Police bomb squads want a robot that can enter flats, stairwells and trains, look at a suspect object and carry it away. We need a tracked bomb disposal robot with an arm, a claw and a raised camera.

1. Volume is 40 a year, built in batches of ten. Build cost should stay under €50,000 each.
2. We are a machining and assembly shop. Dedicated tooling may cost €40,000 in all, and bought drives must be catalogue items.
3. It must be no wider than 680 mm and turn on a 1,300 mm square landing with the arm stowed.
4. It must climb 40 degree stairs with 190 mm risers, drive at 3 km/h on the level and drag 80 kg across a floor.
5. The claw must lift 23 kg ahead of the robot. It must reach 1,200 mm beyond the tracks and 1,600 mm above the floor, open to 220 mm, and turn without end.
6. The arm must also carry two of our tools, 1.5 kg each, held by their 32 mm round bodies.
7. The operator needs views ahead, behind and at the claw, and one from at least 1,100 mm up. The high camera must fold down by hand for transport.
8. The supply is 24 V. A charge must last two hours of mixed work, and the battery must change in the field without tools.
9. A stop button on the robot must cut all drives. The arm must then hold its load.
10. Protection is IP65, as it is hosed down after use.
11. Mass ready for work, with both tools, is 110 kg at most.

## Design

**Stairs, doorways and landings**

The stairs settle the chassis. A 190 mm riser is higher than any axle I can afford: a plain track with its axle at 140 mm meets the riser below the edge and pushes against it. End wheels of 200 mm radius would get over. On the same 710 mm wheelbase they make the robot 1,110 mm long, and its diagonal then leaves about 30 mm on the landing. So I keep the axles at 140 mm and add a flipper at each corner, which reaches over the first step and folds inward afterwards. Folded, the robot is 990 mm long and 612 mm wide, or 1,164 mm corner to corner.

My mass estimate is 117 kg, already over the target, and I use it for every load. On 40 degree stairs the tracks must pull 117 × 9.81 × sin 40° = 738 N. At the track's pitch radius of 121 mm that is 45 N m a side. A 500 W motor with a 16:1 head and a 3:1 chain gives 1.3 × 16 × 3 × 0.87 = 54 N m, and 100 N m at peak. Dragging 80 kg at a friction of 0.7 takes 33 N m a side. At 450 degrees a second the robot does 0.95 m/s, or 3.4 km/h.

The motor would be simplest on the wheel's axis, but the flipper shaft needs that place. It runs through both hollow stub axles of a pair, so one drive turns two flippers. The motor therefore sits beside the axle and drives by a 06B chain, with an acetal shoe that is turned to a new face as the chain wears. To lift one end of the robot, the flippers need 574 N × 0.269 m = 154 N m; their drive gives 260. A clutch set to 330 N m slips when the robot drops onto them. Their angle is read on the shaft, so a slip doesn't lose it.

Each track is rubber moulded round an endless aramid ply, 97 mm wide at 400 N/mm. Beside the holes for the horns' screws 79 mm remain, or 32 kN, against a peak pull of 100 / 0.121 = 826 N. The mould will probably take most of the tooling money. The 72 guide horns in each robot make 2,880 a year, which justifies an extrusion die; they are sawn from that strip and tapped.

**23 kg at arm's length**

The arm measures 480 mm from shoulder to elbow, 592 mm to the wrist and 464 mm to the fingertips. The turret stands 326 mm ahead of the hull's middle. In the middle it would load the tracks more evenly, but the reach beyond them would drop from 1,367 to 1,041 mm. The arm would have to grow by 160 mm, and the shoulder would need another 36 N m.

It has none to spare. With 23 kg halfway along the fingertips, 1.49 m out, the payload asks 23 × 9.81 × 1.49 = 336 N m. Arm, hand and tools add about 173 by estimate, so the shoulder needs 509. A linear actuator can't swing the arm through the 200 degrees between lying back and reaching down ahead. A strain wave gear could, but one of this size at each joint would strain the cost aim. I choose a catalogue hourglass worm set, 28:1 and good for 520 N m, behind a planetary gearmotor with a spring brake. Half the power goes into friction, which I accept for slow joints.

| Joint | Needed | Rated / peak |
|---|---|---|
| Shoulder | 509 N m | 510 / 518 |
| Elbow | about 295 | 320 / 420 |
| Wrist | about 100 | 104 / 130 |
| Turret, on a 5 degree side slope | 44 | 80 / 160 |

The same large worm set and 7075 block serve shoulder, elbow, turret and both flipper pairs, so one fixture covers five drives. At 518 N m the worm pushes with 518 / 0.0423 = 12.2 kN. Its tapered bearings are rated at 17.5 kN static, and the teeth's radial load still comes on top; the sum of both has to be worked out. Two hardened 8 mm dowels pass the thrust into the arm's wall at 12,200 / (2 × 8 × 8) = 95 MPa, which 7075, with a yield strength of about 500, bears easily.

The upper arm is two milled 7075 halves with both motors inside. It forms a 58 mm tongue between cheeks at each end, on a preloaded pair of 71908 angular contact bearings.

Then there is tipping. At full reach ahead, the load hangs 1.46 m beyond the front wheels' contact and tips with 330 N m, before the arm's own weight. The other 94 kg holds back with about 325. So heavy lifts need the front flippers down, which moves the support 262 mm forward. Over the side there is no such help: 275 N m tips and about 250 holds. There the load must stay close in. That can't be left to the operator: the controller must block every move of arm or flippers that would tip the robot with 23 kg, judged by their angles and by the hull's tilt, which a sensor chip on the power board is to read. Its limits have to be worked out from the masses of hull, arm and load at every angle. Neither they, that chip nor the stronger grip described below are in the model that follows, and all three hold up its release.

**A claw that turns without end**

Slip rings in the hand would be one more thing to seal. I keep every wire out of the claw: a stainless rod slides through the hollow roll spindle and works both fingers by bell cranks. A lead screw pulls the rod with 1,600 N, which presses each fingertip with 215 N when shut. Each finger is a parallelogram, so the tips stay parallel up to 250 mm. Holding 23 kg by friction alone takes a coefficient of 226 / (2 × 215) = 0.53. That is too much for wet, smooth things, which must be lifted by a handle. Those without one could drop, so the grip needs a stronger motor and a thicker self-locking screw, with a rod and bearing wide enough for it. Tests on wet cases must set the force.

Turret, shoulder, elbow and wrist turn less than a full circle each way, so one flat loom runs through them all. It twists along the turret and wrist axes and winds like a clock spring at shoulder and elbow. Only the camera's pan has a slip ring.

**Hull, mast and supply**

Castings would need patterns for dozens of pieces at 40 a year. The hull is instead pocketed 10 mm side plates in 6061, screwed and dowelled to 14 mm end plates, with a bent 5052 belly. The belly's cut edges are bevelled by 0.5 mm, as square ones could cut a hand. Most flat covers are laser-cut and most round pieces turned; the tracks' runners and the mast's slides are acetal. Screwed seams close on liquid gasket, the lid on foam, the flipper and wrist shafts on lip seals, the turret on a greased O-ring.

The camera's lens stands at 1,015 mm. A fixed mast high enough for the brief would be long when folded, so an inner tube lifts it 240 mm instead. Disc springs and a friction washer steady the fold, and a wing screw locks it.

The battery is a 24 V, 13 Ah lithium iron phosphate pack of 3.5 kg, and a charger made for it comes with the robot. A lead-acid pack would be cheaper, but 6 kg heavier. The battery lifts out once a thumb screw, a strap buckle and its plug are undone. The stop button opens the contactor that is to feed every drive. Brakes then hold the arm's joints, and the grip's lead screw locks itself.

**Building it**

The hull is screwed together first, then gets axles, drives, tray and belly. The arm is built up with its turret and the front deck, and lowered on as one unit. Rear deck and mast follow, then wheels, chains, tracks and flippers. A track comes off sideways once the flippers, the outer wheel discs and the rail's outer runner are away.

**Against the brief**

- Cost and tooling: not costed; prices and the drives' catalogue numbers are needed before release. Shared worm drives and milled plate serve them; the lithium pack doesn't.
- Width: met, 612 mm of 680. Landing: met, 1,164 mm of 1,300; with its hand turned up, the stowed arm, whose elbow folds to 20 degrees, ends √(488² + 176²) = 519 mm from the middle, within 650.
- Stairs: torque suffices; grip on the edges is to be tested, and balance at 40 degrees worked out. Speed: met, 3.4 km/h for 3. Dragging: torque suffices, grip to be tested.
- 23 kg ahead: missed as yet. Wet, smooth things without a handle could drop, and the tipping limits aren't worked out. At full reach the shoulder has under 2% in hand, and the flippers must be down. The controller is to stop the arm at the 1,200 mm asked (not in the model yet), which saves 23 × 9.81 × 0.167 = 38 N m and leaves 8% of the rated torque; the wrist has 4%. Both rest on estimated masses, which must be firmed up.
- Reach: met, 1,367 mm ahead, of which 1,200 are used, and 343 + 1,536 = 1,879 mm up, for 1,600. Opening: met, 250 mm for 220. Endless roll: met.
- Tools: carried in two split clamps of 32 mm bore. The buyer must tell us their recoil, and the clamps be worked out for it.
- Views: met; the high lens reaches 1,255 mm, for 1,100, and folds by hand.
- Supply: 24 V is met. Tool-free change is met only with the arm raised and the mast up: stowed, both lie over the lid, and a pack run flat with the arm stowed must first be charged through the port at the tail. The power board must therefore keep back enough charge to raise the arm, which the model lacks so far; how much has to be tested on an old pack. If a pack fails outright, a spare must be able to raise the arm through that port. Two hours is to be tested: the cells' 25.6 V × 13 Ah = 333 Wh allows at most 166 W on average, and the electronics take 55 of it.
- Stop: the power board's circuit has yet to show that the contactor cuts every drive. Holding: the grip's screw locks itself, but the brakes need a stated torque, at the shoulder motor at least 509 / (28 × 270) = 0.07 N m.
- IP65: missed as yet. The lift motor's open foot, the shafts of track motors and tilt servo, and the stop button need seals before a hose test.
- Mass: missed, about 117 kg against 110, even with the lithium pack. Would the buyer accept 117 kg?

One more weak spot remains: the loom's life in its windings is unproven, and needs an endurance test.

design.py (build123d, millimetres) builds the pieces and their assembly, and ends with product, the parts list, where each made piece names the folder of its shop programs. Part 1 of 6:

FILE: design.py
"""Tracked bomb disposal robot: four flippers, turret arm, parallel claw, twin tool mount and camera mast."""
from collections import defaultdict, namedtuple
from contextlib import contextmanager
from math import acos, asin, atan2, ceil, cos, degrees, dist, hypot, pi, radians, sin, sqrt, tan

from build123d import *


PX, NX, PY, NY, PZ, NZ = (1, 0, 0), (-1, 0, 0), (0, 1, 0), (0, -1, 0), (0, 0, 1), (0, 0, -1)
HERE, FLIP, BOTH = Location(), Rot(180, 0, 0), (-1, 1)
LEAD_IN, HEXAGON_PLAY, SLIP_FIT, DRIVE_FIT, SEAM, EDGE_BREAK = 0.5, 0.06, 0.03, 0.02, 0.05, 0.5


# ---------------------------------------------------------------- plane geometry

def polar(r, angle, about=(0, 0)):
    return about[0] + r * cos(radians(angle)), about[1] + r * sin(radians(angle))


def swung(point, angle):
    """A point, or a circle (x, y, r), turned about the origin."""
    return (*polar(hypot(*point[:2]), degrees(atan2(point[1], point[0])) + angle), *point[2:])


def bolt_circle(d, count, z, start=0):
    return [(*polar(d / 2, start + 360 * k / count), z) for k in range(count)]


def frame(origin, z=PZ, x=None):
    return Plane(origin, x_dir=x or (PY if z[0] else PX), z_dir=z).location


def tangents(circles):
    """The straight runs round circles (x, y, r) taken anticlockwise; a negative r is a hollow turn."""
    runs = []
    for (x0, y0, r0), (x1, y1, r1) in zip(circles, circles[1:] + circles[:1]):
        normal = degrees(atan2(y1 - y0, x1 - x0) - acos((r0 - r1) / hypot(x1 - x0, y1 - y0)))
        runs.append((polar(r0, normal, (x0, y0)), polar(r1, normal, (x1, y1)), normal))
    return runs


def corners(points, r=0):
    """The circles that round an anticlockwise polygon; a third number is that corner's own radius."""
    circles = []
    for a, b, c in zip(points[-1:] + points[:-1], points, points[1:] + points[:1]):
        arrive = degrees(atan2(b[1] - a[1], b[0] - a[0]))
        turn = (degrees(atan2(c[1] - b[1], c[0] - b[0])) - arrive + 180) % 360 - 180
        radius = (b[2] if len(b) > 2 else r) * (1 if turn > 0 else -1)
        circles.append((*polar(radius / cos(radians(turn / 2)), arrive + 90 + turn / 2, b), radius))
    return circles


def belt_centres(length, r0, r1):
    """Centre distance of two wheels in a belt or chain of that pitch length."""
    c = length / 3
    for _ in range(20):
        lean = asin((r0 - r1) / c)
        c = (length - pi * (r0 + r1) - 2 * lean * (r0 - r1)) / (2 * cos(lean))
    return c


def stations(circles, count, phase=0, inset=0):
    """Evenly spaced places (x, y, outward angle) round these circles, from the middle of the first one's arc."""
    circles = [(x, y, r - inset) for x, y, r in circles]
    runs = tangents(circles)
    legs = [(c, a0, radians((a1 - a0) % 360) * c[2], dist(p, q)) for c, (_, _, a0), (p, q, a1) in zip(circles, runs[-1:] + runs[:-1], runs)]
    total, found = sum(arc + run for _, _, arc, run in legs), []
    for k in range(count):
        s = (legs[0][2] / 2 + total * (k + phase) / count) % total
        for (x, y, r), a0, arc, run in legs:
            if s <= arc + run:
                angle = a0 + degrees(min(s, arc) / r)
                found.append((*polar(max(s - arc, 0), angle + 90, polar(r, angle, (x, y))), angle))
                break
            s -= arc + run
    return found


def placed(x, y, angle, z=0):
    return Pos(x, y, z) * Rot(0, 0, angle)


def up(z):
    return Pos(0, 0, z)


def turned(z0, outside, inside=(), edge=LEAD_IN):
    """Half section (r, z) of a round piece from steps (diameter, up to z), with a lead-in on each outer corner."""
    def chain(steps):
        starts = [z0] + [z for _, z in steps]
        return [(d / 2, z) for (d, end), start in zip(steps, starts) for z in (start, end)]
    sharp, section = chain(outside) + chain(inside or [(0, outside[-1][1])])[::-1], []
    for a, b, c in zip(sharp[-1:] + sharp[:-1], sharp, sharp[1:] + sharp[:1]):
        convex = (b[0] - a[0]) * (c[1] - b[1]) > (b[1] - a[1]) * (c[0] - b[0])
        if edge and convex and b[0] and min(dist(a, b), dist(b, c)) > 2.8 * edge:
            section += [tuple(u + (v - u) * edge / dist(b, p) for u, v in zip(b, p)) for p in (a, c)]
        else:
            section.append(b)
    return section


# ---------------------------------------------------------------- sketches

def wrap(circles, inset=0):
    """The outline that runs round these circles."""
    circles = [(x, y, r - inset) for x, y, r in circles]
    runs = tangents(circles)
    with BuildSketch(mode=Mode.PRIVATE) as sketch:
        with BuildLine():
            for (x, y, r), (_, arrive, a0), (leave, end, a1) in zip(circles, runs[-1:] + runs[:-1], runs):
                if dist(arrive, leave) > 1e-6:
                    sweep_angle = (a1 - a0) % 360 if r > 0 else -((a0 - a1) % 360)
                    ThreePointArc(arrive, polar(r, a0 + sweep_angle / 2, (x, y)), leave)
                Line(leave, end)
        make_face()
    return sketch.sketch


def outline(points, r=0):
    return wrap(corners(points, r))


def rect(x0, y0, x1, y1, r=0):
    return outline([(x0, y0), (x1, y0), (x1, y1), (x0, y1)], r)


def centred(w, h, r=0, at=(0, 0)):
    return rect(at[0] - w / 2, at[1] - h / 2, at[0] + w / 2, at[1] + h / 2, r)


def slot(a, b, width):
    return wrap([(*a, width / 2), (*b, width / 2)])


def discs(d, *centres):
    with BuildSketch(mode=Mode.PRIVATE) as sketch:
        with Locations(*[c[:2] for c in centres or [(0, 0)]]):
            Circle(d / 2)
    return sketch.sketch


def repeated(one, places):
    with BuildSketch(mode=Mode.PRIVATE) as sketch:
        with Locations(*places):
            add(one)
    return sketch.sketch


def hexagon(across_flats):
    return outline([polar(across_flats / sqrt(3), 60 * k) for k in range(6)])


def arc_slot(centre, r, start, end, width):
    with BuildSketch(mode=Mode.PRIVATE) as sketch:
        with BuildLine(mode=Mode.PRIVATE) as path:
            CenterArc(centre, r, start, end - start)
        SlotArc(path.wire(), width)
    return sketch.sketch


def blended(shape, less, r):
    """A sketch less another, with every corner that this leaves rounded to r."""
    with BuildSketch(mode=Mode.PRIVATE) as sketch:
        add(shape)
        add(less, mode=Mode.SUBTRACT)
        ends = [(e @ t, e % t) for e in sketch.edges() for t in (0, 1)]
        ways = [(v, [way for p, way in ends if (p - Vector(v)).length < 1e-4]) for v in sketch.vertices()]
        fillet([v for v, (a, b) in ways if abs(a.dot(b)) < 0.999], r)
    return sketch.sketch


Strip = namedtuple("Strip", "path t r width")  # bent sheet: middle line, thickness, inner radius, width


def strip_section(s):
    heads = [degrees(atan2(b[1] - a[1], b[0] - a[0])) for a, b in zip(s.path, s.path[1:])]
    right, left = [], []
    for p, h0, h1 in zip(s.path, heads[:1] + heads, heads + heads[-1:]):
        turn = (h1 - h0 + 180) % 360 - 180
        for side, points in ((-1, right), (1, left)):
            radius = 0 if not turn else s.r + s.t * (side * turn < 0)
            points.append((*polar(side * s.t / 2 / cos(radians(turn / 2)), h0 + 90 + turn / 2, p), radius))
    return outline(right + left[::-1])


def gear_section(module, teeth, backlash, helix=0):
    """Involute teeth of 20 degrees, one of them on +X."""
    pitch = module * teeth / 2 / cos(radians(helix))
    pressure = atan2(tan(radians(20)), cos(radians(helix)))
    base, tip, root = pitch * cos(pressure), pitch + module, pitch - 1.25 * module
    foot = max(base, root)

    def half(r):
        roll = acos(min(base / r, 1))
        return degrees(pi / 2 / teeth - backlash / 2 / pitch + tan(pressure) - pressure - tan(roll) + roll)
    with BuildSketch(mode=Mode.PRIVATE) as sketch:
        with BuildLine():
            for a in (360 * k / teeth for k in range(teeth)):
                for side in BOTH:
                    ThreePointArc(*[polar(r, a + side * half(r)) for r in (foot, (foot + tip) / 2, tip)])
                    if foot > root:
                        Line(*[polar(r, a + side * half(r)) for r in (root, foot)])
                ThreePointArc(*[polar(tip, a + side * half(tip)) for side in (-1, 0, 1)])
                ThreePointArc(*[polar(root, a + b) for b in (half(root), 180 / teeth, 360 / teeth - half(root))])
        make_face()
    return sketch.sketch


def tooth_gaps(count, seat_r, seat_d, flare, reach):
    """Round-bottomed gaps of a sprocket or pulley, one of them on +X."""
    mouth = seat_d / 2 / cos(radians(flare)) + reach * tan(radians(flare))
    gap = wrap([(seat_r, 0, seat_d / 2), (seat_r + reach, -mouth, 0), (seat_r + reach, mouth, 0)])
    return repeated(gap, [Rot(0, 0, 360 * k / count) for k in range(count)])


def windows(count, hub_d, rim_d, spoke, r):
    """The openings between straight spokes, one spoke on +X."""
    spokes = repeated(rect(0, -spoke / 2, rim_d, spoke / 2), [Rot(0, 0, 360 * k / count) for k in range(count)])
    return blended(discs(rim_d), [discs(hub_d), spokes], r)


# ---------------------------------------------------------------- features

def pad(sketch, z0, z1, on=Plane.XY, mode=Mode.ADD):
    extrude(on.offset(z0) * sketch, amount=z1 - z0, dir=on.z_dir, mode=mode)


def cut(sketch, z0, z1, on=Plane.XY):
    pad(sketch, z0, z1, on, Mode.SUBTRACT)


def spin(section, *places, mode=Mode.ADD):
    """A half section revolved about Z, at each place."""
    with BuildPart(mode=Mode.PRIVATE) as body:
        with BuildSketch(Plane.XZ):
            Polygon(*section, align=None)
        revolve(axis=Axis.Z)
    with Locations(*places or [HERE]):
        add(body.part, mode=mode)


def seat(d, mouth, floor, *places):
    """A bore with a lead-in at its mouth."""
    step = LEAD_IN if floor > mouth else -LEAD_IN
    spin([(0, mouth), (d / 2 + LEAD_IN, mouth), (d / 2, mouth + step), (d / 2, floor), (0, floor)], *places, mode=Mode.SUBTRACT)


def bevel(part, z, size, axis=Axis.Z):
    """Chamfers the outer edge of the flat face at z."""
    faces = part.faces().filter_by(axis).filter_by_position(axis, z - 0.01, z + 0.01)
    chamfer([e for f in faces for e in f.outer_wire().edges()], size)


def mill_hexagon(across_flats, z0, z1):
    cut(discs(2 * across_flats) - hexagon(across_flats - HEXAGON_PLAY), z0, z1)


def keyway(key, z0, z1):
    cut(rect(0, -key.width / 2, key.top, key.width / 2), z0, z1)


def key_seat(key, z0, z1, side=1):
    cut(slot((0, z0 + key.width / 2), (0, z1 - key.width / 2), key.width), side * key.floor, side * key.top, Plane.YZ)


def fold(s):
    pad(strip_section(s), -s.width / 2, s.width / 2)


# ---------------------------------------------------------------- screws

# Screws are of class A4-80, the blackened ones of 10.9; all but the mast's wing screw go in with medium thread locker, which also seals them.
CAP, SUNK, BUTTON, BOLT, GRUB = "Cap screw", "Countersunk screw", "Button screw", "Hexagon bolt", "Set screw"
STANDARD = {CAP: "ISO4762", SUNK: "ISO10642", BUTTON: "ISO7380", BOLT: "ISO4017", GRUB: "ISO4026"}
PITCH = {3: 0.5, 4: 0.7, 5: 0.8, 6: 1, 8: 1.25, 10: 1.5, 12: 1.75}
CLEARANCE = {3: 3.4, 4: 4.5, 5: 5.5, 6: 6.6, 8: 9, 12: 13.5}
CAP_HEAD = {3: (5.5, 2.5), 4: (7, 3), 5: (8.5, 4), 6: (10, 5), 8: (13, 6)}  # across, key
BUTTON_HEAD = {3: (5.7, 2), 4: (7.6, 2.5), 5: (9.5, 3), 6: (10.5, 4), 8: (14, 5)}
SUNK_HEAD = 2.24  # x d
Screws = namedtuple("Screws", "kind d length grip seats")  # grip: from the seat to where the thread begins


def screws(kind, d, length, grip, way, points):
    return Screws(kind, d, length, grip, [frame(p, way) for p in points])


def moved(s, *places):
    return s._replace(seats=[place * at for place in places for at in s.seats])


def seat_spots(s, at=HERE):
    return [tuple(one.position) for one in moved(s, at.inverse()).seats]


def clear(s, at=HERE, sink=0):
    """Clearance holes in the piece that lies at that place: their heads lie sunk by sink."""
    r = CLEARANCE[s.d] / 2
    if s.kind == SUNK:
        head = [(r, r - SUNK_HEAD * s.d / 2), (SUNK_HEAD * s.d / 2 + sink, sink), (0, sink)]
    elif sink:
        head = [(r, 0), (CAP_HEAD[s.d][0] / 2 + 0.5, 0), (CAP_HEAD[s.d][0] / 2 + 0.5, sink), (0, sink)]
    else:
        head = [(r, 0), (0, 0)]
    spin([(0, -s.grip), (r, -s.grip), *head], *moved(s, at.inverse()).seats, mode=Mode.SUBTRACT)


def tap(s, at=HERE, depth=None):
    """Tapped holes, which run four pitches past the screws' tips unless a depth is given."""
    end = s.grip + depth if depth else s.length + 4 * PITCH[s.d]
    spin([(0, -end), (s.d / 2, -end), (s.d / 2, -s.grip), (0, -s.grip)], *moved(s, at.inverse()).seats, mode=Mode.SUBTRACT)


DOWEL, REAMER_RUN = (5, 16), 2.5  # ISO 2338; what a hole in an edge is deeper, for drill point and reamer
DOWEL_FLOAT = 0.5  # each way along a slot


def dowel_spots(spots, at=HERE):
    return [tuple((at.inverse() * one).position) for one in spots]


def dowel_holes(spots, at=HERE, spare=1, play=0):
    """Reamed holes for the dowels whose middles lie at these places."""
    d, length = DOWEL
    spin(turned(-length / 2 - spare, [(d + play, length / 2 + spare)], edge=0), *[at.inverse() * one for one in spots], mode=Mode.SUBTRACT)


def hole_and_slot(fixed, floating):
    """Seats for two dowels that stand far apart: the slot points at the hole, so their distance needn't match."""
    along, width = degrees(atan2(floating[1] - fixed[1], floating[0] - fixed[0])), DOWEL[0] + SLIP_FIT
    return discs(width, fixed) + slot(*[polar(side * DOWEL_FLOAT, along, floating) for side in BOTH], width)


def dished_cover(part, circles, seat_z, top_z, s, edge=2):
    """A milled cover: bevelled outside, pocketed inside, with a boss round each counterbored screw."""
    out = 1 if top_z > seat_z else -1
    pad(wrap(circles), seat_z, top_z)
    bevel(part, top_z, edge)
    cut(blended(wrap(circles, COVER_WALL), discs(3 * s.d, *seat_spots(s)), COVER_FILLET), seat_z, top_z - out * COVER_WALL)
    clear(s, sink=abs(top_z - s.seats[0].position.Z))


# ================================================================ sizes

# ---- the pose
FLIPPER_RISE = 20  # folded inward, 160 degrees from lying out
ARM_LEAN, FOREARM_DROP, HAND_DROP, CLAW_ROLL, FINGER_ANGLE, PAN_ANGLE = 18.4, 26.8, 34, -13, 13.5, 12


# ---- bearings, keys and circlips
class Bearing(namedtuple("Bearing", "name bought d D B grams")):
    bore = property(lambda self: self.D - 0.02)  # N7
    journal = property(lambda self: self.d + 0.01)  # k5
    land = property(lambda self: self.d + 0.32 * (self.D - self.d))  # of the inner ring


WHEEL_BEARING = Bearing("Wheel bearing", "sealed ball bearing 6908-2RS", 40, 62, 12, 112)
ARM_BEARING = Bearing("Arm bearing", "sealed angular contact ball bearing 71908", 40, 62, 12, 112)
WORM_BEARING = Bearing("Worm bearing", "tapered roller bearing 32904, static rating 17.5 kN", 20, 37, 12, 56)
WRIST_WORM_BEARING = Bearing("Wrist worm bearing", "angular contact ball bearing 71902 AC, 25 degrees, matched for tandem pairs", 15, 28, 7, 15)
WRIST_BEARING = Bearing("Wrist bearing", "BEARING 6805", 25, 37, 7, 0)
WRIST_END_BEARING = Bearing("Wrist end bearing", "BEARING 6903", 17, 30, 7, 0)
ROLL_BEARING = Bearing("Roll bearing", "sealed ball bearing 6905-2RS", 25, 42, 9, 42)
SMALL_BEARING = Bearing("Bearing 3001", "sealed double-row angular contact ball bearing 3001-2RS", 12, 28, 12, 29)
THIN_BEARING = Bearing("Bearing 6804", "sealed ball bearing 6804-2RS", 20, 32, 7, 18)
BEARINGS = [WHEEL_BEARING, ARM_BEARING, WORM_BEARING, WRIST_WORM_BEARING, WRIST_BEARING, WRIST_END_BEARING, ROLL_BEARING, SMALL_BEARING, THIN_BEARING]
Key = namedtuple("Key", "width height floor top")  # DIN 6885: floor of the seat and top of the hub's way, from the axis
FLIPPER_KEY, SPROCKET_KEY, ROLL_KEY = Key(8, 7, 8.5, 15.8), Key(5, 5, 5.5, 10.8), Key(4, 4, 10, 14.3)
CIRCLIPS = {12: (11.5, 1, 15.6), 17: (16.2, 1, 20.8), 20: (19, 1.2, 23.4), 25: (23.9, 1.2, 29.9), 30: (28.6, 1.5, 35.6), 40: (37.5, 1.75, 46.3)}  # DIN 471: groove, thickness, outside
SHOULDER_SCREWS = {6: (5, 9.5, 10, 4.5), 8: (6, 11, 13, 5.5)}  # ISO 7379: thread, its length, head across, head high
WASHERS, WASHER_T = {6: (6.4, 12), 8: (8.4, 16)}, 1.6  # ISO 7089: bore, outside
COVER_WALL, COVER_FILLET = 3, 4.5


def groove(d, z):
    """The step of a circlip groove that begins at z."""
    return CIRCLIPS[d][0], z + CIRCLIPS[d][1] + 0.1


# ---- circuit boards
Board = namedtuple("Board", "name length width sockets")
POWER_BOARD = Board("Power board", 130, 90, {
    "battery": (57, -22), "motor bus": (57, 0), "charger": (57, 22), "coil": (44, -38), "panel": (26, -38), "radio": (8, -38), "video": (-8, -38), "tracks": (44, 38), "head": (26, 38),
    "arm": (-57, 0), "arm supply": (-57, 24), "outputs": (-38, 37), "front flippers": (-38, -22), "mast": (-14, -22), "turret": (-38, 22), "rear flippers": (-14, 22)})
JOINT_BOARD = Board("Joint driver board", 68, 48, {"in": (-27, 0), "out": (27, 0), "motor": (0, 17.5), "sensors": (0, -19.5)})
TWIN_BOARD = Board("Twin driver board", 64, 42, {"in": (-25, 0), "motor 1": (13, 16.5), "motor 2": (13, -16.5), "camera": (27, 0)})
OUTPUT_BOARD = Board("Output board", 68, 48, {"in": (-27, 0), "out": (27, 0), "tools": (4, -19.5)})
BOARD_T, BOARD_MARGIN, BOARD_SPACER = 1.6, 4, 5


def board_holes(b):
    return [(i * (b.length / 2 - BOARD_MARGIN), j * (b.width / 2 - BOARD_MARGIN)) for i in BOTH for j in BOTH]


def board_screws(b, spacer=0):
    return screws(BUTTON, 3, 10 if spacer else 6, BOARD_T + spacer, PZ, [(*p, BOARD_T) for p in board_holes(b)])


# ---- worm drives: Z is the wheel's axis, the worm lies at +X, the motor toward -Y, the mounting face at +Z
# Each set is a hardened hourglass worm that wraps three teeth of a hardened helical wheel, as in a slewing drive. The motor's spring brake holds the load.
WormSet = namedtuple("WormSet", "name module teeth helix centres face hexagon recess half bearing tandem shoulder thread motor_d motor_length shaft key ear holes dowel bolt flange_bolt corner")
BIG = WormSet("Worm", module=3, teeth=28, helix=6.5, centres=55, face=22, hexagon=32, recess=7, half=21, bearing=WORM_BEARING, tandem=1, shoulder=28, thread=16, motor_d=40,
              motor_length=144, shaft=12, key=Key(4, 4, 3.5, 7.8), ear=22, holes=[(24.5, 49), (12, 51)], dowel=(8, 16), bolt=(6, 30), flange_bolt=4, corner=20)
SMALL = WormSet("Wrist worm", module=2, teeth=28, helix=4.7, centres=40, face=16, hexagon=20, recess=0, half=16.5, bearing=WRIST_WORM_BEARING, tandem=2, shoulder=16.5, thread=10.5,
                motor_d=30, motor_length=105, shaft=8, key=Key(2, 2, 2.8, 5), ear=10.5, holes=[(15, 34), (6.5, 37)], dowel=(4, 12), bolt=(4, 16), flange_bolt=3, corner=6.5)
WORM_BACKLASH = 0.2
FLAT_LOOM, LOOM_WIDTH, LOOM_ROOM = 3, 8, 64  # the arm's loom, and the recess in a wheel where it winds
SHOULDER_COIL_R, ELBOW_COIL_R = 22, 18.8  # where the loom's first turn starts; the elbow's lies close, as it unwinds furthest
BLOCK_LIP, MOTOR_PILOT, MOTOR_FLANGE, SENSOR_HEIGHT, SENSOR_GAP = 3, 2, 6, 6, 1
SENSOR_AT = Rot(0, 0, 245)


def wheel_pitch_r(g):
    return g.module * g.teeth / 2 / cos(radians(g.helix))


def wheel_tip_r(g):
    return g.module * (g.teeth + 2) / 2


def worm_end(g):
    return g.shoulder + g.tandem * g.bearing.B


def worm_at(g):
    return frame((g.centres, 0, 0), NY)


def motor_at(g):
    return worm_at(g) * up(worm_end(g) + MOTOR_PILOT)


def ear_dowels(g, *drive_places):
    """Two hardened dowels carry the worm's thrust into the wall; the screws only hold the block down."""
    x, y = g.holes[0]
    return [tuple((at * Pos(x, side * y)).position)[:2] for at in drive_places or [HERE] for side in BOTH]


def ear_screws(g):
    x, y = g.holes[1]
    return screws(CAP, *g.bolt, g.ear, NZ, [(x, side * y, g.half - g.ear) for side in BOTH])


def motor_screws(g):
    a = g.half - g.flange_bolt
    return screws(CAP, g.flange_bolt, 4 * g.flange_bolt, MOTOR_FLANGE, PZ, [(i * a, j * a, MOTOR_FLANGE) for i in BOTH for j in BOTH])


def sensor_at(g):
    return SENSOR_AT * Pos(wheel_tip_r(g), 0, g.half)


SENSOR_SCREWS = screws(BUTTON, 3, 12, SENSOR_HEIGHT, NZ, [(3, side * 8, -SENSOR_HEIGHT) for side in BOTH])

# ---- hull
AXLE_X, AXLE_Z = 355, 140
HULL_Y, SIDE_T, END_PLATE_T = 155, 10, 14
INNER_Y, SIDE_Y, DECK_Y = HULL_Y - SIDE_T, HULL_Y - SIDE_T / 2, HULL_Y + 3
NOSE_X, STEP_X, LID_END_X, DECK_END_X, TAIL_X = -427, -165, 220, 385, 437
KEEL_Z, KEEL_R, DECK_Z, DECK_T, TAIL_Z, TOP_Z = 70, 55, 220, 12, 215, 278
END_Z = KEEL_Z + KEEL_R
LID_T, GASKET_T, GASKET_GAP, REAR_DECK_T, TAIL_COVER_T, TAIL_LAND = 3, 3, 2, 8, 4, 5
SLOPE_X = TAIL_X - TAIL_LAND
REAR_DECK_Z = TOP_Z + REAR_DECK_T
SIDE_OUTLINE = [(NOSE_X, KEEL_Z, KEEL_R), (TAIL_X, KEEL_Z, KEEL_R), (TAIL_X, TAIL_Z), (SLOPE_X, TAIL_Z, 3.2), (DECK_END_X, TOP_Z),
                (STEP_X, TOP_Z), (STEP_X, DECK_Z, 6.5), (NOSE_X, DECK_Z)]
SIDE_BAYS = [  # the wall stays full where the rail's struts are screwed on
    [(-292, 104), (-157, 104), (-157, 128, 7), (-139, 128, 7), (-139, 104), (-26, 104), (-26, 262), (-143, 262), (-143, 200), (-292, 200)],
    [(26, 104), (139, 104), (139, 128, 7), (162, 128), (162, 262), (26, 262)],
    [(285, 190), (410, 190), (360, 258), (285, 258)]]
SKIN_T, BAY_R = 3.5, 10
LEFT, RIGHT, FRONT, REAR = -1, 1, -1, 1
SIDE_AT = {side: frame((0, side * SIDE_Y, 0), NY) for side in BOTH}
RUN = {LEFT: frame((0, 0, AXLE_Z), NY), RIGHT: frame((0, 0, AXLE_Z), PY, NX)}  # a track's frame: Y up, Z outward
NOSE_AT, TAIL_AT = frame((NOSE_X, 0, END_Z), NX, NY), frame((TAIL_X, 0, END_Z), PX)
STEP_AT = frame((STEP_X, 0, DECK_Z + DECK_T), NX, NY)
LID_AT, GASKET_AT, REAR_DECK_AT = up(TOP_Z + GASKET_GAP), up(TOP_Z), Pos(LID_END_X, 0, TOP_Z)
TAIL_RUN, TAIL_RISE = SLOPE_X - DECK_END_X, TOP_Z - TAIL_Z
TAIL_SLOPE, TAIL_ANGLE = hypot(TAIL_RUN, TAIL_RISE), degrees(atan2(TAIL_RISE, TAIL_RUN))
TAIL_COVER_AT = frame(((SLOPE_X + DECK_END_X) / 2, 0, (TAIL_Z + TOP_Z) / 2), (TAIL_RISE, 0, TAIL_RUN))
TAIL_COVER = [  # its bevelled edges seal flat on the rear deck's end and the tail plate's top
    (1.6 - TAIL_SLOPE / 2, 0), (TAIL_SLOPE / 2, 0), (TAIL_SLOPE / 2 + TAIL_COVER_T * TAIL_RISE / TAIL_RUN, TAIL_COVER_T),
    (-TAIL_SLOPE / 2 - TAIL_COVER_T * TAIL_RUN / TAIL_RISE, TAIL_COVER_T), polar(1.6, 180 - TAIL_ANGLE, (-TAIL_SLOPE / 2, 0))]
BELLY_T, BELLY_LIP = 2, 15
BELLY = Strip([(NOSE_X - BELLY_T / 2, END_Z + BELLY_LIP - KEEL_Z), (NOSE_X - BELLY_T / 2, -BELLY_T / 2), (TAIL_X + BELLY_T / 2, -BELLY_T / 2),
               (TAIL_X + BELLY_T / 2, END_Z + BELLY_LIP - KEEL_Z)], BELLY_T, KEEL_R, 2 * HULL_Y)
BELLY_AT = frame((0, 0, KEEL_Z), NY)


def through_sides(x, heights):
    return {side: screws(SUNK, 6, 25, SIDE_T, (0, side, 0), [(x, side * HULL_Y, z) for z in heights]) for side in BOTH}


NOSE_SCREWS, TAIL_SCREWS, STEP_SCREWS = through_sides(NOSE_X + 8, (150, 200)), through_sides(TAIL_X - 8, (150, 196)), through_sides(STEP_X + 8, (243, 263))
HULL_DOWELS = {side: [frame((x, side * (INNER_Y + 1.5), z), (0, side, 0)) for x in (NOSE_X + 7, TAIL_X - 7) for z in (135, 170)] for side in BOTH}
SIDE_SCREWS = screws(BUTTON, 6, 10, 0, PY, [(x, HULL_Y, 181) for x in (-259, -241)])  # they close two accessory threads in the right side
BELLY_SCREWS = {side: screws(BUTTON, 5, 12, BELLY_T, NZ, [(x, side * SIDE_Y, KEEL_Z - BELLY_T) for x in range(-320, 321, 128)]) for side in BOTH}
LIP_SCREWS = screws(BUTTON, 4, 10, BELLY_T, PZ, [(x, 8, BELLY_T) for x in (-100, 0, 100)])  # on an end plate
DECK_SCREWS = {side: screws(SUNK, 5, 25, DECK_T, PZ, [(x, side * SIDE_Y, DECK_Z + DECK_T) for x in (-390, -325, -260, -195)]) for side in BOTH}
CROSS_BAR_WIDTH, CROSS_BAR_T = 32, 10
HATCH_FRONT, HATCH_REAR = STEP_X + END_PLATE_T, LID_END_X - CROSS_BAR_WIDTH / 2
LID = (STEP_X, -HULL_Y, LID_END_X - 9, HULL_Y)
# The lid's screws only hold its frame. Once its knob is undone, it draws up and back off its two tongues
LID_FRAME, LID_FRAME_T, LID_RAIL, LID_WAY = (HATCH_FRONT + 1, 0.5 - INNER_Y, HATCH_REAR - 14, INNER_Y - 0.5), 12, 10, (sqrt(0.5), 0, sqrt(0.5))
LID_SCREWS = screws(BUTTON, 4, 12, LID_T, PZ, [(x, side * (LID_FRAME[3] - LID_RAIL / 2), LID_T) for x in (-145, -35, 75, 185) for side in BOTH] + [(x, 0, LID_T) for x in (-145, 185)])
LID_TONGUE, TONGUE_BEND = Strip([(-10, -11), (0, -1), (16, -1)], 2, 2, 40), 5
LID_TONGUE_AT = [frame((HATCH_FRONT + TONGUE_BEND, side * 85, -LID_FRAME_T), NY) for side in BOTH]
LID_TONGUE_SCREWS = screws(BUTTON, 4, 10, LID_TONGUE.t, NY, [(10, -LID_TONGUE.t, side * 12) for side in BOTH])
LEDGE_Z = round(TOP_Z + GASKET_GAP - LID_FRAME_T - TONGUE_BEND + LID_TONGUE.t / 2 * tan(pi / 8), 1)
LID_KNOB_X, CATCH_T, LID_DRAW = 163, 6, 30
LID_KNOB = screws(CAP, 8, 22, LID_T + LID_FRAME_T, PZ, [(LID_KNOB_X, 0, LID_T)])
CATCH_AT = up(TOP_Z - CROSS_BAR_T - CATCH_T)  # the frame seats on it, with the gasket squeezed by a third
CATCH_SCREWS = screws(BUTTON, 5, 16, CATCH_T, NZ, [(LID_END_X - 7, side * 14, 0) for side in BOTH])
REAR_DECK_SCREWS = {side: screws(BUTTON, 5, 20, REAR_DECK_T, PZ, [(x, side * SIDE_Y, REAR_DECK_Z) for x in (235, 278, 375)]) for side in BOTH}
CROSS_BAR_SCREWS = screws(SUNK, 5, 16, REAR_DECK_T, PZ, [(LID_END_X + 8, y, REAR_DECK_Z) for y in (-100, 0, 100)])
TAIL_COVER_SCREWS = {side: moved(screws(BUTTON, 4, 12, TAIL_COVER_T, PZ, [(side * SIDE_Y, y, TAIL_COVER_T) for y in (-20, 20)]), TAIL_COVER_AT) for side in BOTH}
TOW_AT = frame((0, 16, 0), PY, NX)  # on an end plate: Y outward, Z up
TOW_T, TOW_REACH, TOW_EYE = 10, 36, (62, 23)
TOW_SCREWS = screws(CAP, 6, 25, END_PLATE_T, NY, [(x, -END_PLATE_T, TOW_T / 2) for x in (-74, -52, 52, 74)])
TOW_FACE_SCREWS = screws(BUTTON, 4, 6, 0, PY, [(side * 69, TOW_REACH, TOW_T / 2) for side in BOTH])
CAMERA_AT = NOSE_AT * Pos(0, 59, -END_PLATE_T)
CAMERA_SCREWS = screws(BUTTON, 3, 20, END_PLATE_T, PZ, [(i * 19, j * 19, END_PLATE_T) for i in BOTH for j in BOTH])
BUMPER_Y, BUMPER_WIDTH, BUMPER_REACH = 131, 38, 33
BUMPER_AT = {side: frame((NOSE_X, side * BUMPER_Y, DECK_Z), NY) for side in BOTH}
BUMPER_SCREW = screws(CAP, 8, 25, END_PLATE_T, PX, [(END_PLATE_T, -38, 0)])
BUMPER_TOP_SCREW = screws(BUTTON, 8, 20, DECK_T, PY, [(-21, DECK_T, 0)])
BUMPER_STUD = {side: screws(BUTTON, 8, 12, 0, (0, 0, side), [(-21, -23, side * BUMPER_WIDTH / 2)]) for side in BOTH}
HANDLE_Y, HANDLE_D, HANDLE_END, HANDLE_T = 70, 22, (40, 80), 12
HANDLE_AT = {side: frame((TAIL_X, side * (HANDLE_Y + HANDLE_T / 2), 190), NY) for side in BOTH}
HANDLE_FOOT_SCREWS = screws(CAP, 6, 25, END_PLATE_T, NX, [(-END_PLATE_T, z, 0) for z in (5, 17)])
HANDLE_SCREW = {side: screws(BUTTON, 8, 25, HANDLE_T, (0, 0, -side), [(*HANDLE_END, -side * HANDLE_T / 2)]) for side in BOTH}

# ---- inside the hull
TRAY_T, TRAY_X, TRAY_Z = 2, -68, 78
TRAY = Strip([(1 - INNER_Y, 22), (1 - INNER_Y, -1), (INNER_Y - 1, -1), (INNER_Y - 1, 22)], TRAY_T, 2, 456)
TRAY_AT = frame((TRAY_X, 0, TRAY_Z), PX)
TRAY_SCREWS = {side: screws(BUTTON, 5, 10, TRAY_T, (0, -side, 0), [(x, side * (INNER_Y - TRAY_T), TRAY_Z + 14) for x in (-270, -165, 110)]) for side in BOTH}
STANDOFF_D, STANDOFF_LENGTH = 4.2, 8
# Power board, then the drivers of front flippers, turret, rear flippers and mast lift; the sockets that a driver doesn't need here stay empty.
TRAY_BOARDS = [(b, Pos(x, y, TRAY_Z - TRAY_T + STANDOFF_LENGTH)) for b, x,
               y in ((POWER_BOARD, -215, 0), (JOINT_BOARD, -250, -90), (JOINT_BOARD, -250, 90), (JOINT_BOARD, -165, 90), (TWIN_BOARD, -165, -90))]
BATTERY, BATTERY_X = (180, 170, 135), 48
CRADLE_X, CRADLE_Y, CRADLE_END, CRADLE_HEIGHT, FLARE = BATTERY[0] / 2 + 1.5, BATTERY[1] / 2 + 1.5, 110, 40, (7, 12)  # flared walls lead the pack in
CRADLE = Strip([(-CRADLE_X - FLARE[0], CRADLE_HEIGHT + FLARE[1]), (-CRADLE_X, CRADLE_HEIGHT), (-CRADLE_X, 1),
                (CRADLE_X, 1), (CRADLE_X, CRADLE_HEIGHT), (CRADLE_X + FLARE[0], CRADLE_HEIGHT + FLARE[1])], TRAY_T, 2, 2 * CRADLE_END)
BATTERY_GUIDE = Strip([(CRADLE_Y + FLARE[0], CRADLE_HEIGHT + FLARE[1]), (CRADLE_Y, CRADLE_HEIGHT), (CRADLE_Y, 1), (CRADLE_END, 1)], TRAY_T, 2, 50)
CRADLE_AT, BATTERY_AT = frame((BATTERY_X, 0, TRAY_Z), NY), Pos(BATTERY_X, 0, TRAY_Z + TRAY_T)
BATTERY_GUIDE_AT = [BATTERY_AT * Rot(0, 0, angle) * frame((45, 0, 0), PX) for angle in (0, 180)]
BATTERY_GUIDE_SCREW = screws(BUTTON, 5, 8, 2 * TRAY_T, PY, [(CRADLE_END - 7, TRAY_T, 0)])
CRADLE_SCREWS = moved(BATTERY_GUIDE_SCREW, *BATTERY_GUIDE_AT)
STRAP_WIDTH, STRAP_T, STRAP_HOLE = 25, 1.5, 28  # the strap stays threaded under the tray, and opens at its buckle
STRAP_HOLES = [(BATTERY_X, side * (BATTERY[1] / 2 + 1)) for side in BOTH]
CLINCH_HOLE = 6.4
Unit = namedtuple("Unit", "name at length height depth")
TRACK_CONTROLLER = Unit("Track controller", frame((0, INNER_Y, 165), NY), 140, 110, 25)
RADIO = Unit("Radio", frame((-60, -INNER_Y, 165), PY, NX), 100, 100, 25)
VIDEO_UNIT = Unit("Video unit", frame((94, -INNER_Y, 175), PY, NX), 80, 90, 25)
WALL_UNITS = {LEFT: [RADIO, VIDEO_UNIT], RIGHT: [TRACK_CONTROLLER]}
CONTACTOR_AT, FUSE_AT = Pos(-95, 0, TRAY_Z), [placed(-92, side * 66, 90, TRAY_Z) for side in BOTH]  # a fuse each for hull and arm
CONTACTOR_SCREWS = screws(BUTTON, 5, 8, 4, PZ, [(0, side * 28, 4) for side in BOTH])


def unit_screws(u):
    return screws(BUTTON, 4, 10, 3, PZ, [(i * (u.length / 2 + 6), j * (u.height / 2 - 12), 3) for i in BOTH for j in BOTH])


# ---- on the rear deck
POSTS = [Pos(x, 122, REAR_DECK_Z) for x in (250, 275, 300, 325)]
POST_HOLE, SWITCH_HOLE, SOCKET_HOLE, SOCKET_TAIL = 8, 20, 12, 8  # M8, M20x1.5, M12x1.5
POWER_SWITCH_AT, KEY_SWITCH_AT = Pos(295, 75, REAR_DECK_Z), Pos(335, 70, REAR_DECK_Z)
STOP_BUTTON_AT = TAIL_AT * Pos(40, 68, 0)
DECK_SOCKETS = [Pos(x, y, REAR_DECK_Z) for x, y in ((315, -55), (290, -64), (244, -130), (368, 105))]  # head, left antenna, rear camera, right antenna
TNC_D, TNC_PITCH, TNC_TAIL, TNC_HOLE = 12.7, 0.907, 13, 13  # TNC bulkhead, 1/2-28 UNEF
DECK_BOARD_AT = frame((318, 0, TOP_Z - BOARD_SPACER), NZ)  # the posts' output board
CHARGE_PORT_AT, VENT_AT = TAIL_AT * Pos(0, 55, 0), TAIL_AT * Pos(0, 77, 0)
SPEAKER_SCREWS = screws(BUTTON, 3, 8, TAIL_COVER_T, PZ, bolt_circle(58, 4, TAIL_COVER_T, 45))
AERIAL_POST_AT, AERIAL_POST_HEIGHT, AERIAL_REACH, AERIAL_ARM_T = placed(353, 138, 82, REAR_DECK_Z), 94, 60, 10
AERIAL_POST_SCREW = screws(CAP, 6, 20, REAR_DECK_T, NZ, [(0, 0, -REAR_DECK_T)])
ANTENNA_SCREW = screws(BUTTON, 8, 20, AERIAL_ARM_T, NZ, [(0, 0, -AERIAL_ARM_T)])
AERIAL_BOSS, AERIAL_SPIGOT = 24, 10
AERIAL_POST = turned(0, [(16, AERIAL_POST_HEIGHT), (AERIAL_SPIGOT - 0.1, AERIAL_POST_HEIGHT + AERIAL_ARM_T)])
STAR_STUD = 10
AERIAL_KNOB = screws(CAP, 5, STAR_STUD, 0, PY, [(0, AERIAL_SPIGOT / 2 - 0.05 + STAR_STUD, AERIAL_ARM_T / 2)])  # its tip holds the arm on the post
AERIAL_KNOB_AT = Rot(0, 0, 110)

# ---- tracks and wheels
WHEEL_Y, WHEEL_R, DISC_T, DISC_GAP, NOTCHES, SPOKES = 218, 116, 10, 66, 25, 5
TRACK_IN, TRACK_OUT, PAD_OUT, RIB_OUT = -44, 56, 38, 44  # from the wheel's middle plane
CARCASS, LUG, LUGS, RIB_D, CROWN_Z, CROWN_R = 10, 14, 36, 12, 166, 1200
TRACK_PATH = [(0, CROWN_Z - CROWN_R, CROWN_R), (-AXLE_X, 0, WHEEL_R), (AXLE_X, 0, WHEEL_R)]  # the inner face
LUG_PLACES, HORN_PLACES = [[placed(*p) * Pos(-CARCASS / 2, 0) for p in stations(TRACK_PATH, LUGS, phase, -CARCASS / 2)] for phase in (0, 0.5)]
CORD_T, CORD_COVER, UNDERTREAD = 1.5, 3, 4  # an endless aramid ply on the pitch line takes the pull
RIB_STATIONS = stations(TRACK_PATH, 2 * LUGS, 0.5, -CARCASS / 2)
NOTCH_ANGLE = max(RIB_STATIONS)[2] % 360
HORN_HEIGHT, HORN_LENGTH, STUD_SINK, STUD_SQUEEZE = 16, 62, 1, 0.2
HORN_SECTION = [(0, -8.5), (0, 8.5), (-HORN_HEIGHT, 6.5), (-HORN_HEIGHT, -6.5)]
HORN_SCREWS = screws(SUNK, 8, 25, CARCASS + UNDERTREAD - STUD_SINK, PX, [(CARCASS + UNDERTREAD - STUD_SINK, 0, side * 23) for side in BOTH])
AXLE_SPIGOT, AXLE_END, FLIPPER_SHAFT_D, BUSH_D, BUSH_LENGTH, SEAL_D, SEAL_LENGTH = 50, 105.2, 25, 28, 25, 32, 4
BEARING_Y, AXLE_FLANGE = DISC_GAP / 2 + 3, 7
STUB_AXLE = turned(-8, [(AXLE_SPIGOT - 0.04, 0), (86, AXLE_FLANGE), (46, WHEEL_Y - BEARING_Y - HULL_Y),
                        (WHEEL_BEARING.journal, WHEEL_Y + BEARING_Y - HULL_Y), groove(40, WHEEL_Y + BEARING_Y - HULL_Y), (WHEEL_BEARING.journal, AXLE_END)],
                   [(BUSH_D, BUSH_LENGTH - 8), (26, AXLE_END - SEAL_LENGTH - BUSH_LENGTH), (BUSH_D, AXLE_END - SEAL_LENGTH), (SEAL_D, AXLE_END)])
AXLE_SCREWS = screws(SUNK, 6, 16, AXLE_FLANGE, PZ, bolt_circle(66, 6, AXLE_FLANGE, 30))
HUB_SPIGOT, DISC_BORE = 72, 56
WHEEL_HUB = turned(-BEARING_Y, [(HUB_SPIGOT - 0.06, -DISC_GAP / 2), (104, 12 - DISC_GAP / 2), (HUB_SPIGOT, DISC_GAP / 2 - 12),
                                (104, DISC_GAP / 2), (HUB_SPIGOT - 0.06, BEARING_Y)], [(WHEEL_BEARING.bore, BEARING_Y)])
HUB_SPACER = turned(WHEEL_BEARING.B - BEARING_Y, [(WHEEL_BEARING.D - 0.2, BEARING_Y - WHEEL_BEARING.B)], [(55, BEARING_Y - WHEEL_BEARING.B)])
WHEEL_DISC = turned(0, [(2 * WHEEL_R, DISC_T)], [(HUB_SPIGOT, BEARING_Y - DISC_GAP / 2), (DISC_BORE, DISC_T)])
DISC_SCREWS = screws(SUNK, 6, 20, DISC_T, PZ, bolt_circle(88, SPOKES, DISC_T))
DISC_AT = {1: up(WHEEL_Y + DISC_GAP / 2), -1: up(WHEEL_Y - DISC_GAP / 2) * FLIP}  # outer, inner


def axle_at(side, end, angle=0):
    """On an axle, Z outward; X lies that angle above the direction away from the hull's middle."""
    way = -side * end
    return RUN[side] * placed(way * AXLE_X, 0, angle if way > 0 else 180 - angle)


# ---- chain drive, ISO 606 06B
CHAIN_PITCH, CHAIN_LINKS, CHAIN_TEETH, ROLLER_D, TOOTH_WIDTH, CHAIN_Y = 9.525, 66, (51, 17), 6.35, 5.3, 164.5
CHAIN_R = [n * CHAIN_PITCH / 2 / pi for n in CHAIN_TEETH]
SPROCKET_R = [CHAIN_PITCH / 2 / sin(pi / n) for n in CHAIN_TEETH]
CHAIN_CENTRES = belt_centres(CHAIN_LINKS * CHAIN_PITCH, *CHAIN_R)
CHAIN_STEP = 360 / CHAIN_TEETH[0] / SPOKES
CHAIN_INDEX = {side: round((angle - NOTCH_ANGLE) / CHAIN_STEP) for side, angle in ((LEFT, -33), (RIGHT, 6))}  # the motors lie one above the other
CHAIN_AT = {side: axle_at(side, REAR, 180 + NOTCH_ANGLE + n * CHAIN_STEP) for side, n in CHAIN_INDEX.items()}
TRACK_MOTOR_AT = {side: at * Pos(CHAIN_CENTRES, 0, INNER_Y) for side, at in CHAIN_AT.items()}
TRACK_MOTOR_D, TRACK_MOTOR_LENGTH, TRACK_MOTOR_PILOT, TRACK_MOTOR_SHAFT = 84, 220, 50, 17
TRACK_MOTOR_SCREWS = screws(SUNK, 6, 20, SIDE_T, PZ, bolt_circle(70, 4, SIDE_T, 45))
CHAIN_WEB, CHAIN_SEAT = 6, WHEEL_Y - DISC_GAP / 2 - DISC_T - CHAIN_Y
CHAIN_WHEEL = turned(-TOOTH_WIDTH / 2, [(160, TOOTH_WIDTH / 2), (126, CHAIN_SEAT), (DISC_BORE - 0.1, CHAIN_SEAT + 3)], [(114, CHAIN_SEAT - CHAIN_WEB), (49, CHAIN_SEAT + 3)])
CHAIN_WHEEL_SCREWS = screws(SUNK, 6, 25, DISC_T + CHAIN_WEB, PZ, bolt_circle(88, SPOKES, DISC_T + CHAIN_WEB))
SPROCKET_HUB, CHAIN_PLATE = 8, 4.1
CHAIN_PATH = [(0, 0, CHAIN_R[0]), (CHAIN_CENTRES, 0, CHAIN_R[1])]
CHAIN_SHOE, CHAIN_SHOE_T = (-12, -17, 26, 21), 15  # its four faces lie at four distances from its screw: it is turned on as the chain wears
CHAIN_SHOE_AT = placed(CHAIN_CENTRES, 0, tangents(CHAIN_PATH)[1][2]) * Pos(CHAIN_R[1] + CHAIN_PLATE - CHAIN_SHOE[0], 45, HULL_Y)

CHAIN_SHOE_SCREW = screws(SUNK, 8, 25, CHAIN_SHOE_T, PZ, [(0, 0, CHAIN_SHOE_T)])
SPROCKET = turned(-SPROCKET_HUB, [(34, -TOOTH_WIDTH / 2), (56, TOOTH_WIDTH / 2), (34, SPROCKET_HUB)], [(TRACK_MOTOR_SHAFT, SPROCKET_HUB)])

# ---- rail and tensioner, in a track's frame
RAIL_AT = Pos(0, RIB_D / 2 - WHEEL_R, WHEEL_Y)
RUNNER = [(-222, 8, 8), (222, 8, 8), (135, 18, 20), (-135, 18, 20)]
RUNNER_T, SPINE_WIDTH, SPINE_LENGTH, SPINE_T, SPINE_TOP = 12, 64, 330, 15, 28
SPINE_AT = frame((0, SPINE_TOP, 0), PY)
RUNNER_SCREWS = screws(SUNK, 6, 25, RUNNER_T, PZ, [(x, SPINE_TOP - SPINE_T / 2, RUNNER_T) for x in (-110, 15, 110)])
RUNNER_AT = {1: up(SPINE_WIDTH / 2), -1: Rot(0, 180, 0) * up(SPINE_WIDTH / 2)}
STRUT_AT = [frame((x, SPINE_TOP, 0), NX, PZ) for x in (-148, -10, 148)]  # X outward, Y up
STRUT_BACK = HULL_Y - WHEEL_Y
STRUT = [(-26, 0), (18, 0), (18, 8), (-10, 8, 8), (STRUT_BACK + 11, 50, 8), (STRUT_BACK + 11, 78), (STRUT_BACK, 78), (STRUT_BACK, 37), (-26, 10, 8)]
STRUT_T = 20
STRUT_FOOT_SCREW, STRUT_SCREW = screws(CAP, 8, 20, 8, PY, [(6, 8, 0)]), screws(CAP, 8, 20, 11, PX, [(STRUT_BACK + 11, 63, 0)])
SHOE_T, SHOE_LENGTH, SHOE_WIDTH, SHOE_R = 18, 120, 56, 1000
SHOE_AT = Pos(0, CROWN_Z - HORN_HEIGHT - SHOE_T, WHEEL_Y)
TENSIONER_AT = SHOE_AT * frame((0, 0, 0), NX, PZ)
TENSIONER_WIDTH, TENSIONER_FOOT, TENSIONER_T, TENSIONER_DROP, TENSIONER_TRAVEL = 44, 15, 13, 78, (-6, 32)
TENSIONER = [(STRUT_BACK, -TENSIONER_DROP), (STRUT_BACK + TENSIONER_FOOT, -TENSIONER_DROP),
             (STRUT_BACK + TENSIONER_FOOT, -TENSIONER_T, 10), (28, -TENSIONER_T), (28, 0), (STRUT_BACK, 0)]
SHOE_SCREWS = screws(CAP, 6, 25, TENSIONER_T, NY, [(x, -TENSIONER_T, 0) for x in (-16, 16)])
TENSIONER_SCREWS = screws(CAP, 8, 25, TENSIONER_FOOT, PX, [(STRUT_BACK + TENSIONER_FOOT, -36, z) for z in (-11, 11)])
JACK_AT = TENSIONER_AT * frame((STRUT_BACK, TENSIONER_TRAVEL[0] - TENSIONER_DROP, 0), PY)
JACK_T = 12
JACK_SCREW = screws(BOLT, 8, 50, TENSIONER_TRAVEL[1], NZ, [(9, 0, -JACK_T - TENSIONER_TRAVEL[1])])
JACK_BLOCK_SCREWS = screws(CAP, 6, 25, 18, PX, [(18, y, -JACK_T / 2) for y in (-14, 14)])

# ---- flippers: HTD 14M belt, 16 wide
BELT_PITCH, BELT_TEETH, PULLEY_TEETH, BELT_WIDTH, BELT_Y = 14, 81, (52, 32), 16, 286
BELT_BACK, BELT_LAND, BELT_TOOTH_D, BELT_TOOTH_IN = 5, 1.4, 8, 3
PULLEY_R = [n * BELT_PITCH / 2 / pi for n in PULLEY_TEETH]
FLIPPER_LENGTH = belt_centres(BELT_TEETH * BELT_PITCH, *PULLEY_R)
BELT_PATH = [(0, 0, PULLEY_R[0]), (FLIPPER_LENGTH, 0, PULLEY_R[1])]
LANE, FLANGE_T, PULLEY_BORE = BELT_WIDTH / 2 + 0.5, 2.5, 204
FLANGE_D, ROLLER_FLANGE_D = 234, 144  # the belt's back stands 4 above them
PULLEY_SPIGOT, PULLEY_SPIGOT_T = 182, 2
PULLEY_FOOT = WHEEL_Y + DISC_GAP / 2 + DISC_T - BELT_Y
FLIPPER_WHEEL = turned(PULLEY_FOOT - PULLEY_SPIGOT_T, [(PULLEY_SPIGOT - 0.1, PULLEY_FOOT), (214, -LANE - 2), (FLANGE_D, -LANE), (round(2 * (PULLEY_R[0] - BELT_LAND), 1), LANE)],
                       [(176, PULLEY_FOOT + 6), (PULLEY_BORE, LANE)])
FLIPPER_WHEEL_SCREWS = screws(CAP, 5, 16, 6, PZ, bolt_circle(192, 2 * SPOKES, PULLEY_FOOT + 6, 18))
FLANGE_SCREWS = screws(SUNK, 3, 10, FLANGE_T, PZ, bolt_circle(214, 4, FLANGE_T, 45))
ROLLER_HALF, ROLLER_SEAT = LANE + 2, THIN_BEARING.D - 0.08  # the rib between its two bearings holds the roller
TIP_SEAT = 2.5 - ROLLER_HALF  # a circlip, sunk in the roller, holds both against the axle's collar
TIP_ROLLER = turned(-ROLLER_HALF, [(ROLLER_FLANGE_D, -LANE), (round(2 * (PULLEY_R[1] - BELT_TOOTH_IN) - BELT_TOOTH_D, 1), LANE), (ROLLER_FLANGE_D, ROLLER_HALF)],
                    [(ROLLER_SEAT, TIP_SEAT + THIN_BEARING.B), (28, ROLLER_HALF - THIN_BEARING.B), (ROLLER_SEAT, ROLLER_HALF)])
PLATE_Y, PLATE_T, CUP_D, CUP_DEPTH, FLIPPER_HUB_LENGTH = 298, 8, 76, 14, 36
TIP_AXLE = turned(-ROLLER_HALF, [(THIN_BEARING.journal, TIP_SEAT - 1.3), groove(20, TIP_SEAT - 1.3), (THIN_BEARING.journal, ROLLER_HALF), (23.5, PLATE_Y - BELT_Y)], edge=0.3)
TIP_THROW, TIP_SINK = 3, 10.5  # the axle is turned about its sunk screw to tighten the belt
TIP_SCREW = screws(CAP, 6, 20, PLATE_Y - BELT_Y + ROLLER_HALF - TIP_SINK, NZ, [(0, TIP_THROW, TIP_SINK - ROLLER_HALF)])
FLIPPER_PLATE = [(0, 0, 54), (100, -42, -50), (190, -60, -60), (FLIPPER_LENGTH, 0, 36), (222, 52, 20), (84, 78, 24)]
FLIPPER_HUB = turned(-FLIPPER_HUB_LENGTH, [(44, -CUP_DEPTH - 4), (CUP_D + 7, -5), (106, 0)], [(FLIPPER_SHAFT_D + 0.03, -CUP_DEPTH), (CUP_D, 0)])
FLIPPER_HUB_SCREWS = screws(CAP, 5, 12, 5, NZ, bolt_circle(95, 6, -5))
THRUST_WASHER_T, END_WASHER_T = 1.5, 3
SHAFT_HALF = PLATE_Y - CUP_DEPTH
FLIPPER_SHAFT = turned(-SHAFT_HALF, [(FLIPPER_SHAFT_D, SHAFT_HALF)], edge=1)
END_SCREW = screws(BUTTON, 8, 16, END_WASHER_T, PZ, [(0, 0, SHAFT_HALF + END_WASHER_T)])
HUB_KEY_LENGTH, CLUTCH_KEY_LENGTH, CLUTCH_KEY_END = 22, 32, 101
FLIPPER_DRIVE_AT = {end: frame((end * AXLE_X, end * (INNER_Y - BIG.half), AXLE_Z), (0, end, 0), PZ) for end in BOTH}  # front on the left wall, rear on the right
SIDE_DOWELS = {side: ear_dowels(BIG, SIDE_AT[side].inverse() * FLIPPER_DRIVE_AT[side]) for side in BOTH}
CLUTCH_KEY_AT, CLUTCH_D, CLUTCH_END, CLUTCH_TORQUE = Rot(0, 0, FLIPPER_RISE - 90), 85, -55, 330
CLUTCH_SCREW = moved(screws(GRUB, 6, 16, 0, PX, [(FLIPPER_KEY.floor + FLIPPER_KEY.height + 16, 0, -40)]), CLUTCH_KEY_AT)
# The flippers' angle is read on the shaft, at the other wall, so that it stays true when the clutch slips
FLIPPER_SENSOR_AT = {end: frame((end * AXLE_X, -end * (INNER_Y - BIG.half), AXLE_Z), (0, -end, 0), NZ) for end in BOTH}
CODE_HUB_D = 42
CODE_HUB_SCREW = screws(GRUB, 5, 8, 0, NX, [(-FLIPPER_SHAFT_D / 2 - 8, 0, 5)])

# ---- turret
TURRET_X, TURRET_D, TURRET_TOP, SHOULDER_Z = -326, 204, 24, 343
TURRET_AT = Pos(TURRET_X, 0, DECK_Z + DECK_T)
TURRET_DRIVE_AT = placed(TURRET_X, 0, 90, DECK_Z - BIG.half)
DECK_DOWELS = ear_dowels(BIG, TURRET_AT.inverse() * TURRET_DRIVE_AT)
RING_BORE, RING_SPLIT, RING_D, RING_T, RING_Z = 55, 84, 120, 15, -4  # crossed roller ring RU85
RING_TOP, TURRET_BORE, TROUGH_Z = RING_Z + RING_T, 28, TURRET_TOP - 4
TURRET_GAP, TURRET_SEAL = 4, (119, 5)  # a greased O-ring between deck and disc, squeezed by a fifth
LOOM_BORE, LOOM_SLOT, LOOM_FLOOR, LOOM_COVER_T = 22, 11, RING_TOP + 3.5, 1.5
TURRET_DISC = turned(TURRET_GAP, [(TURRET_D, TURRET_TOP)], [(RING_D, RING_TOP), (RING_SPLIT + 3, RING_TOP + 0.5), (TURRET_BORE, LOOM_FLOOR - 0.3), (LOOM_BORE, TURRET_TOP)])
TURRET_SWING, STOP_R, STOP_SLOT, STOP_PIN = 132, 83, 26, (8, 24)  # a pin in the deck ends the swing 2 degrees past the controller's limit
STOP_ARC = TURRET_SWING - 2 * degrees(asin((STOP_SLOT - STOP_PIN[0]) / 4 / STOP_R))
RING_OUTER_SCREWS = screws(CAP, 5, 20, RING_T - 5.4, NZ, bolt_circle(105, 8, RING_Z + 5.4, 22.5))
RING_INNER_SCREWS = screws(SUNK, 5, 16, DECK_T + RING_Z, NZ, bolt_circle(65, 8, -DECK_T))
TURRET_SHAFT_SCREWS = screws(SUNK, 5, 16, TROUGH_Z - RING_TOP - 0.5, PZ, bolt_circle(42, 4, TROUGH_Z, 45))
TURRET_DOWEL, TURRET_DOWEL_SPOT, TURRET_DOWEL_ROOM = (8, 16), (0, 20.5), 1.5  # it carries the shaft's torque into the disc
TURRET_DOWEL_AT = Pos(*TURRET_DOWEL_SPOT, TROUGH_Z - TURRET_DOWEL[1])  # flush with the trough's floor
HEXAGON_START, HEXAGON_END = BIG.recess - BIG.face / 2, BIG.face / 2
NOSE_D = 30
HEXAGON_NOSE = [(NOSE_D - 0.04, HEXAGON_START - 1.6), groove(NOSE_D, HEXAGON_START - 1.6), (36.5, HEXAGON_END)]
SHAFT_SEAT = BIG.half + DECK_T + RING_TOP + 0.5
TURRET_BUNG, MAST_BUNG = (LOOM_BORE, 2.2, FLAT_LOOM, 12), (9, 1.2, 2, REAR_DECK_T)  # hole, oversize, cable, length
TURRET_SHAFT = turned(-BIG.face / 2, [*HEXAGON_NOSE, (40, SHAFT_SEAT - 13), (53, SHAFT_SEAT), (TURRET_BORE - 0.05, SHAFT_SEAT + 2.5)], [(TURRET_BUNG[0], SHAFT_SEAT + 2.5)])

# ---- arm: each link's frame has X along it, Y up, Z to the robot's right
SHOULDER_AT = frame((TURRET_X, 0, SHOULDER_Z), PY, NX)
ARM_LENGTH, WRIST = 480, (592, 6)
ARM_AT = SHOULDER_AT * Rot(0, 0, 90 - ARM_LEAN)
FOREARM_AT = ARM_AT * placed(ARM_LENGTH, 0, ARM_LEAN - 90 - FOREARM_DROP)
HAND_AT = FOREARM_AT * placed(*WRIST, FOREARM_DROP - HAND_DROP)
TONGUE, CHEEK_IN, CHEEK_OUT, TRUNNION_FACE, CHEEK_R, STUB_PILOT = 29, 30, 55, 44, 55, 46
CHEEK_FOOT = DECK_Z + DECK_T + TURRET_TOP - SHOULDER_Z
CHEEK = [(0, 0, CHEEK_R), (-CHEEK_R, CHEEK_FOOT, 0), (CHEEK_R, CHEEK_FOOT, 0)]
TOE_X, TOE_WIDTH, TOE_T, TOE_END = 27, 34, 12, -80  # the left cheek is screwed and pinned down under its cover, and comes off with the turret in place
CHEEK_SINK = 0.5  # the heads under the right cheek lie clear of the turret's ring
CHEEK_GRIP = TURRET_TOP - RING_TOP - CHEEK_SINK
CHEEK_SCREWS = {LEFT: screws(CAP, 8, 25, TOE_T, PY, [(side * 21, CHEEK_FOOT + TOE_T, -68) for side in BOTH]),
                RIGHT: screws(SUNK, 8, 30, CHEEK_GRIP, NY, [(side * 32, CHEEK_FOOT - CHEEK_GRIP, 38) for side in BOTH])}
CHEEK_DOWELS = {LEFT: [frame((side * 37, CHEEK_FOOT + 3, -68), PY) for side in BOTH], RIGHT: [frame((side * 46, CHEEK_FOOT, 46), PY) for side in BOTH]}
STUB_FLANGE_D, STUB_FLANGE_T, STUB_END = 82, 8, -33  # its nose lies in the trunnion, so that both bearings carry the wheel
SPRING_Z, LOOM_EXIT_Z = -10.8, -13  # the middle of the loom where it winds on edge, and where it leaves flat over the wheel's rim
LOOM_WINDOW = (-NOSE_D / 2, SPRING_Z - LOOM_WIDTH / 2 - 2.2, -5, SPRING_Z + LOOM_WIDTH / 2 + 0.3)  # from x, z to x, z
WHEEL_STUB = turned(STUB_END, [*HEXAGON_NOSE, (ARM_BEARING.journal, TONGUE), (STUB_PILOT - 0.04, CHEEK_OUT - STUB_FLANGE_T), (STUB_FLANGE_D, CHEEK_OUT)],
                    [(18, CHEEK_OUT - 4), (0, CHEEK_OUT)])
STUB_SCREWS = screws(SUNK, 8, 20, STUB_FLANGE_T, PZ, bolt_circle(61, 6, CHEEK_OUT))
SHIM_T = 0.5  # peeled to preload the joint's two bearings
TRUNNION = turned(-TRUNNION_FACE - 5, [(72, -TRUNNION_FACE), (STUB_PILOT - 0.04, -TONGUE - SHIM_T), (ARM_BEARING.journal, ARM_BEARING.B - TONGUE)],
                  [(NOSE_D, ARM_BEARING.B - TONGUE)])
TRUNNION_SCREWS = screws(SUNK, 5, 16, 5, NZ, bolt_circle(58, 4, -TRUNNION_FACE - 5, 45))
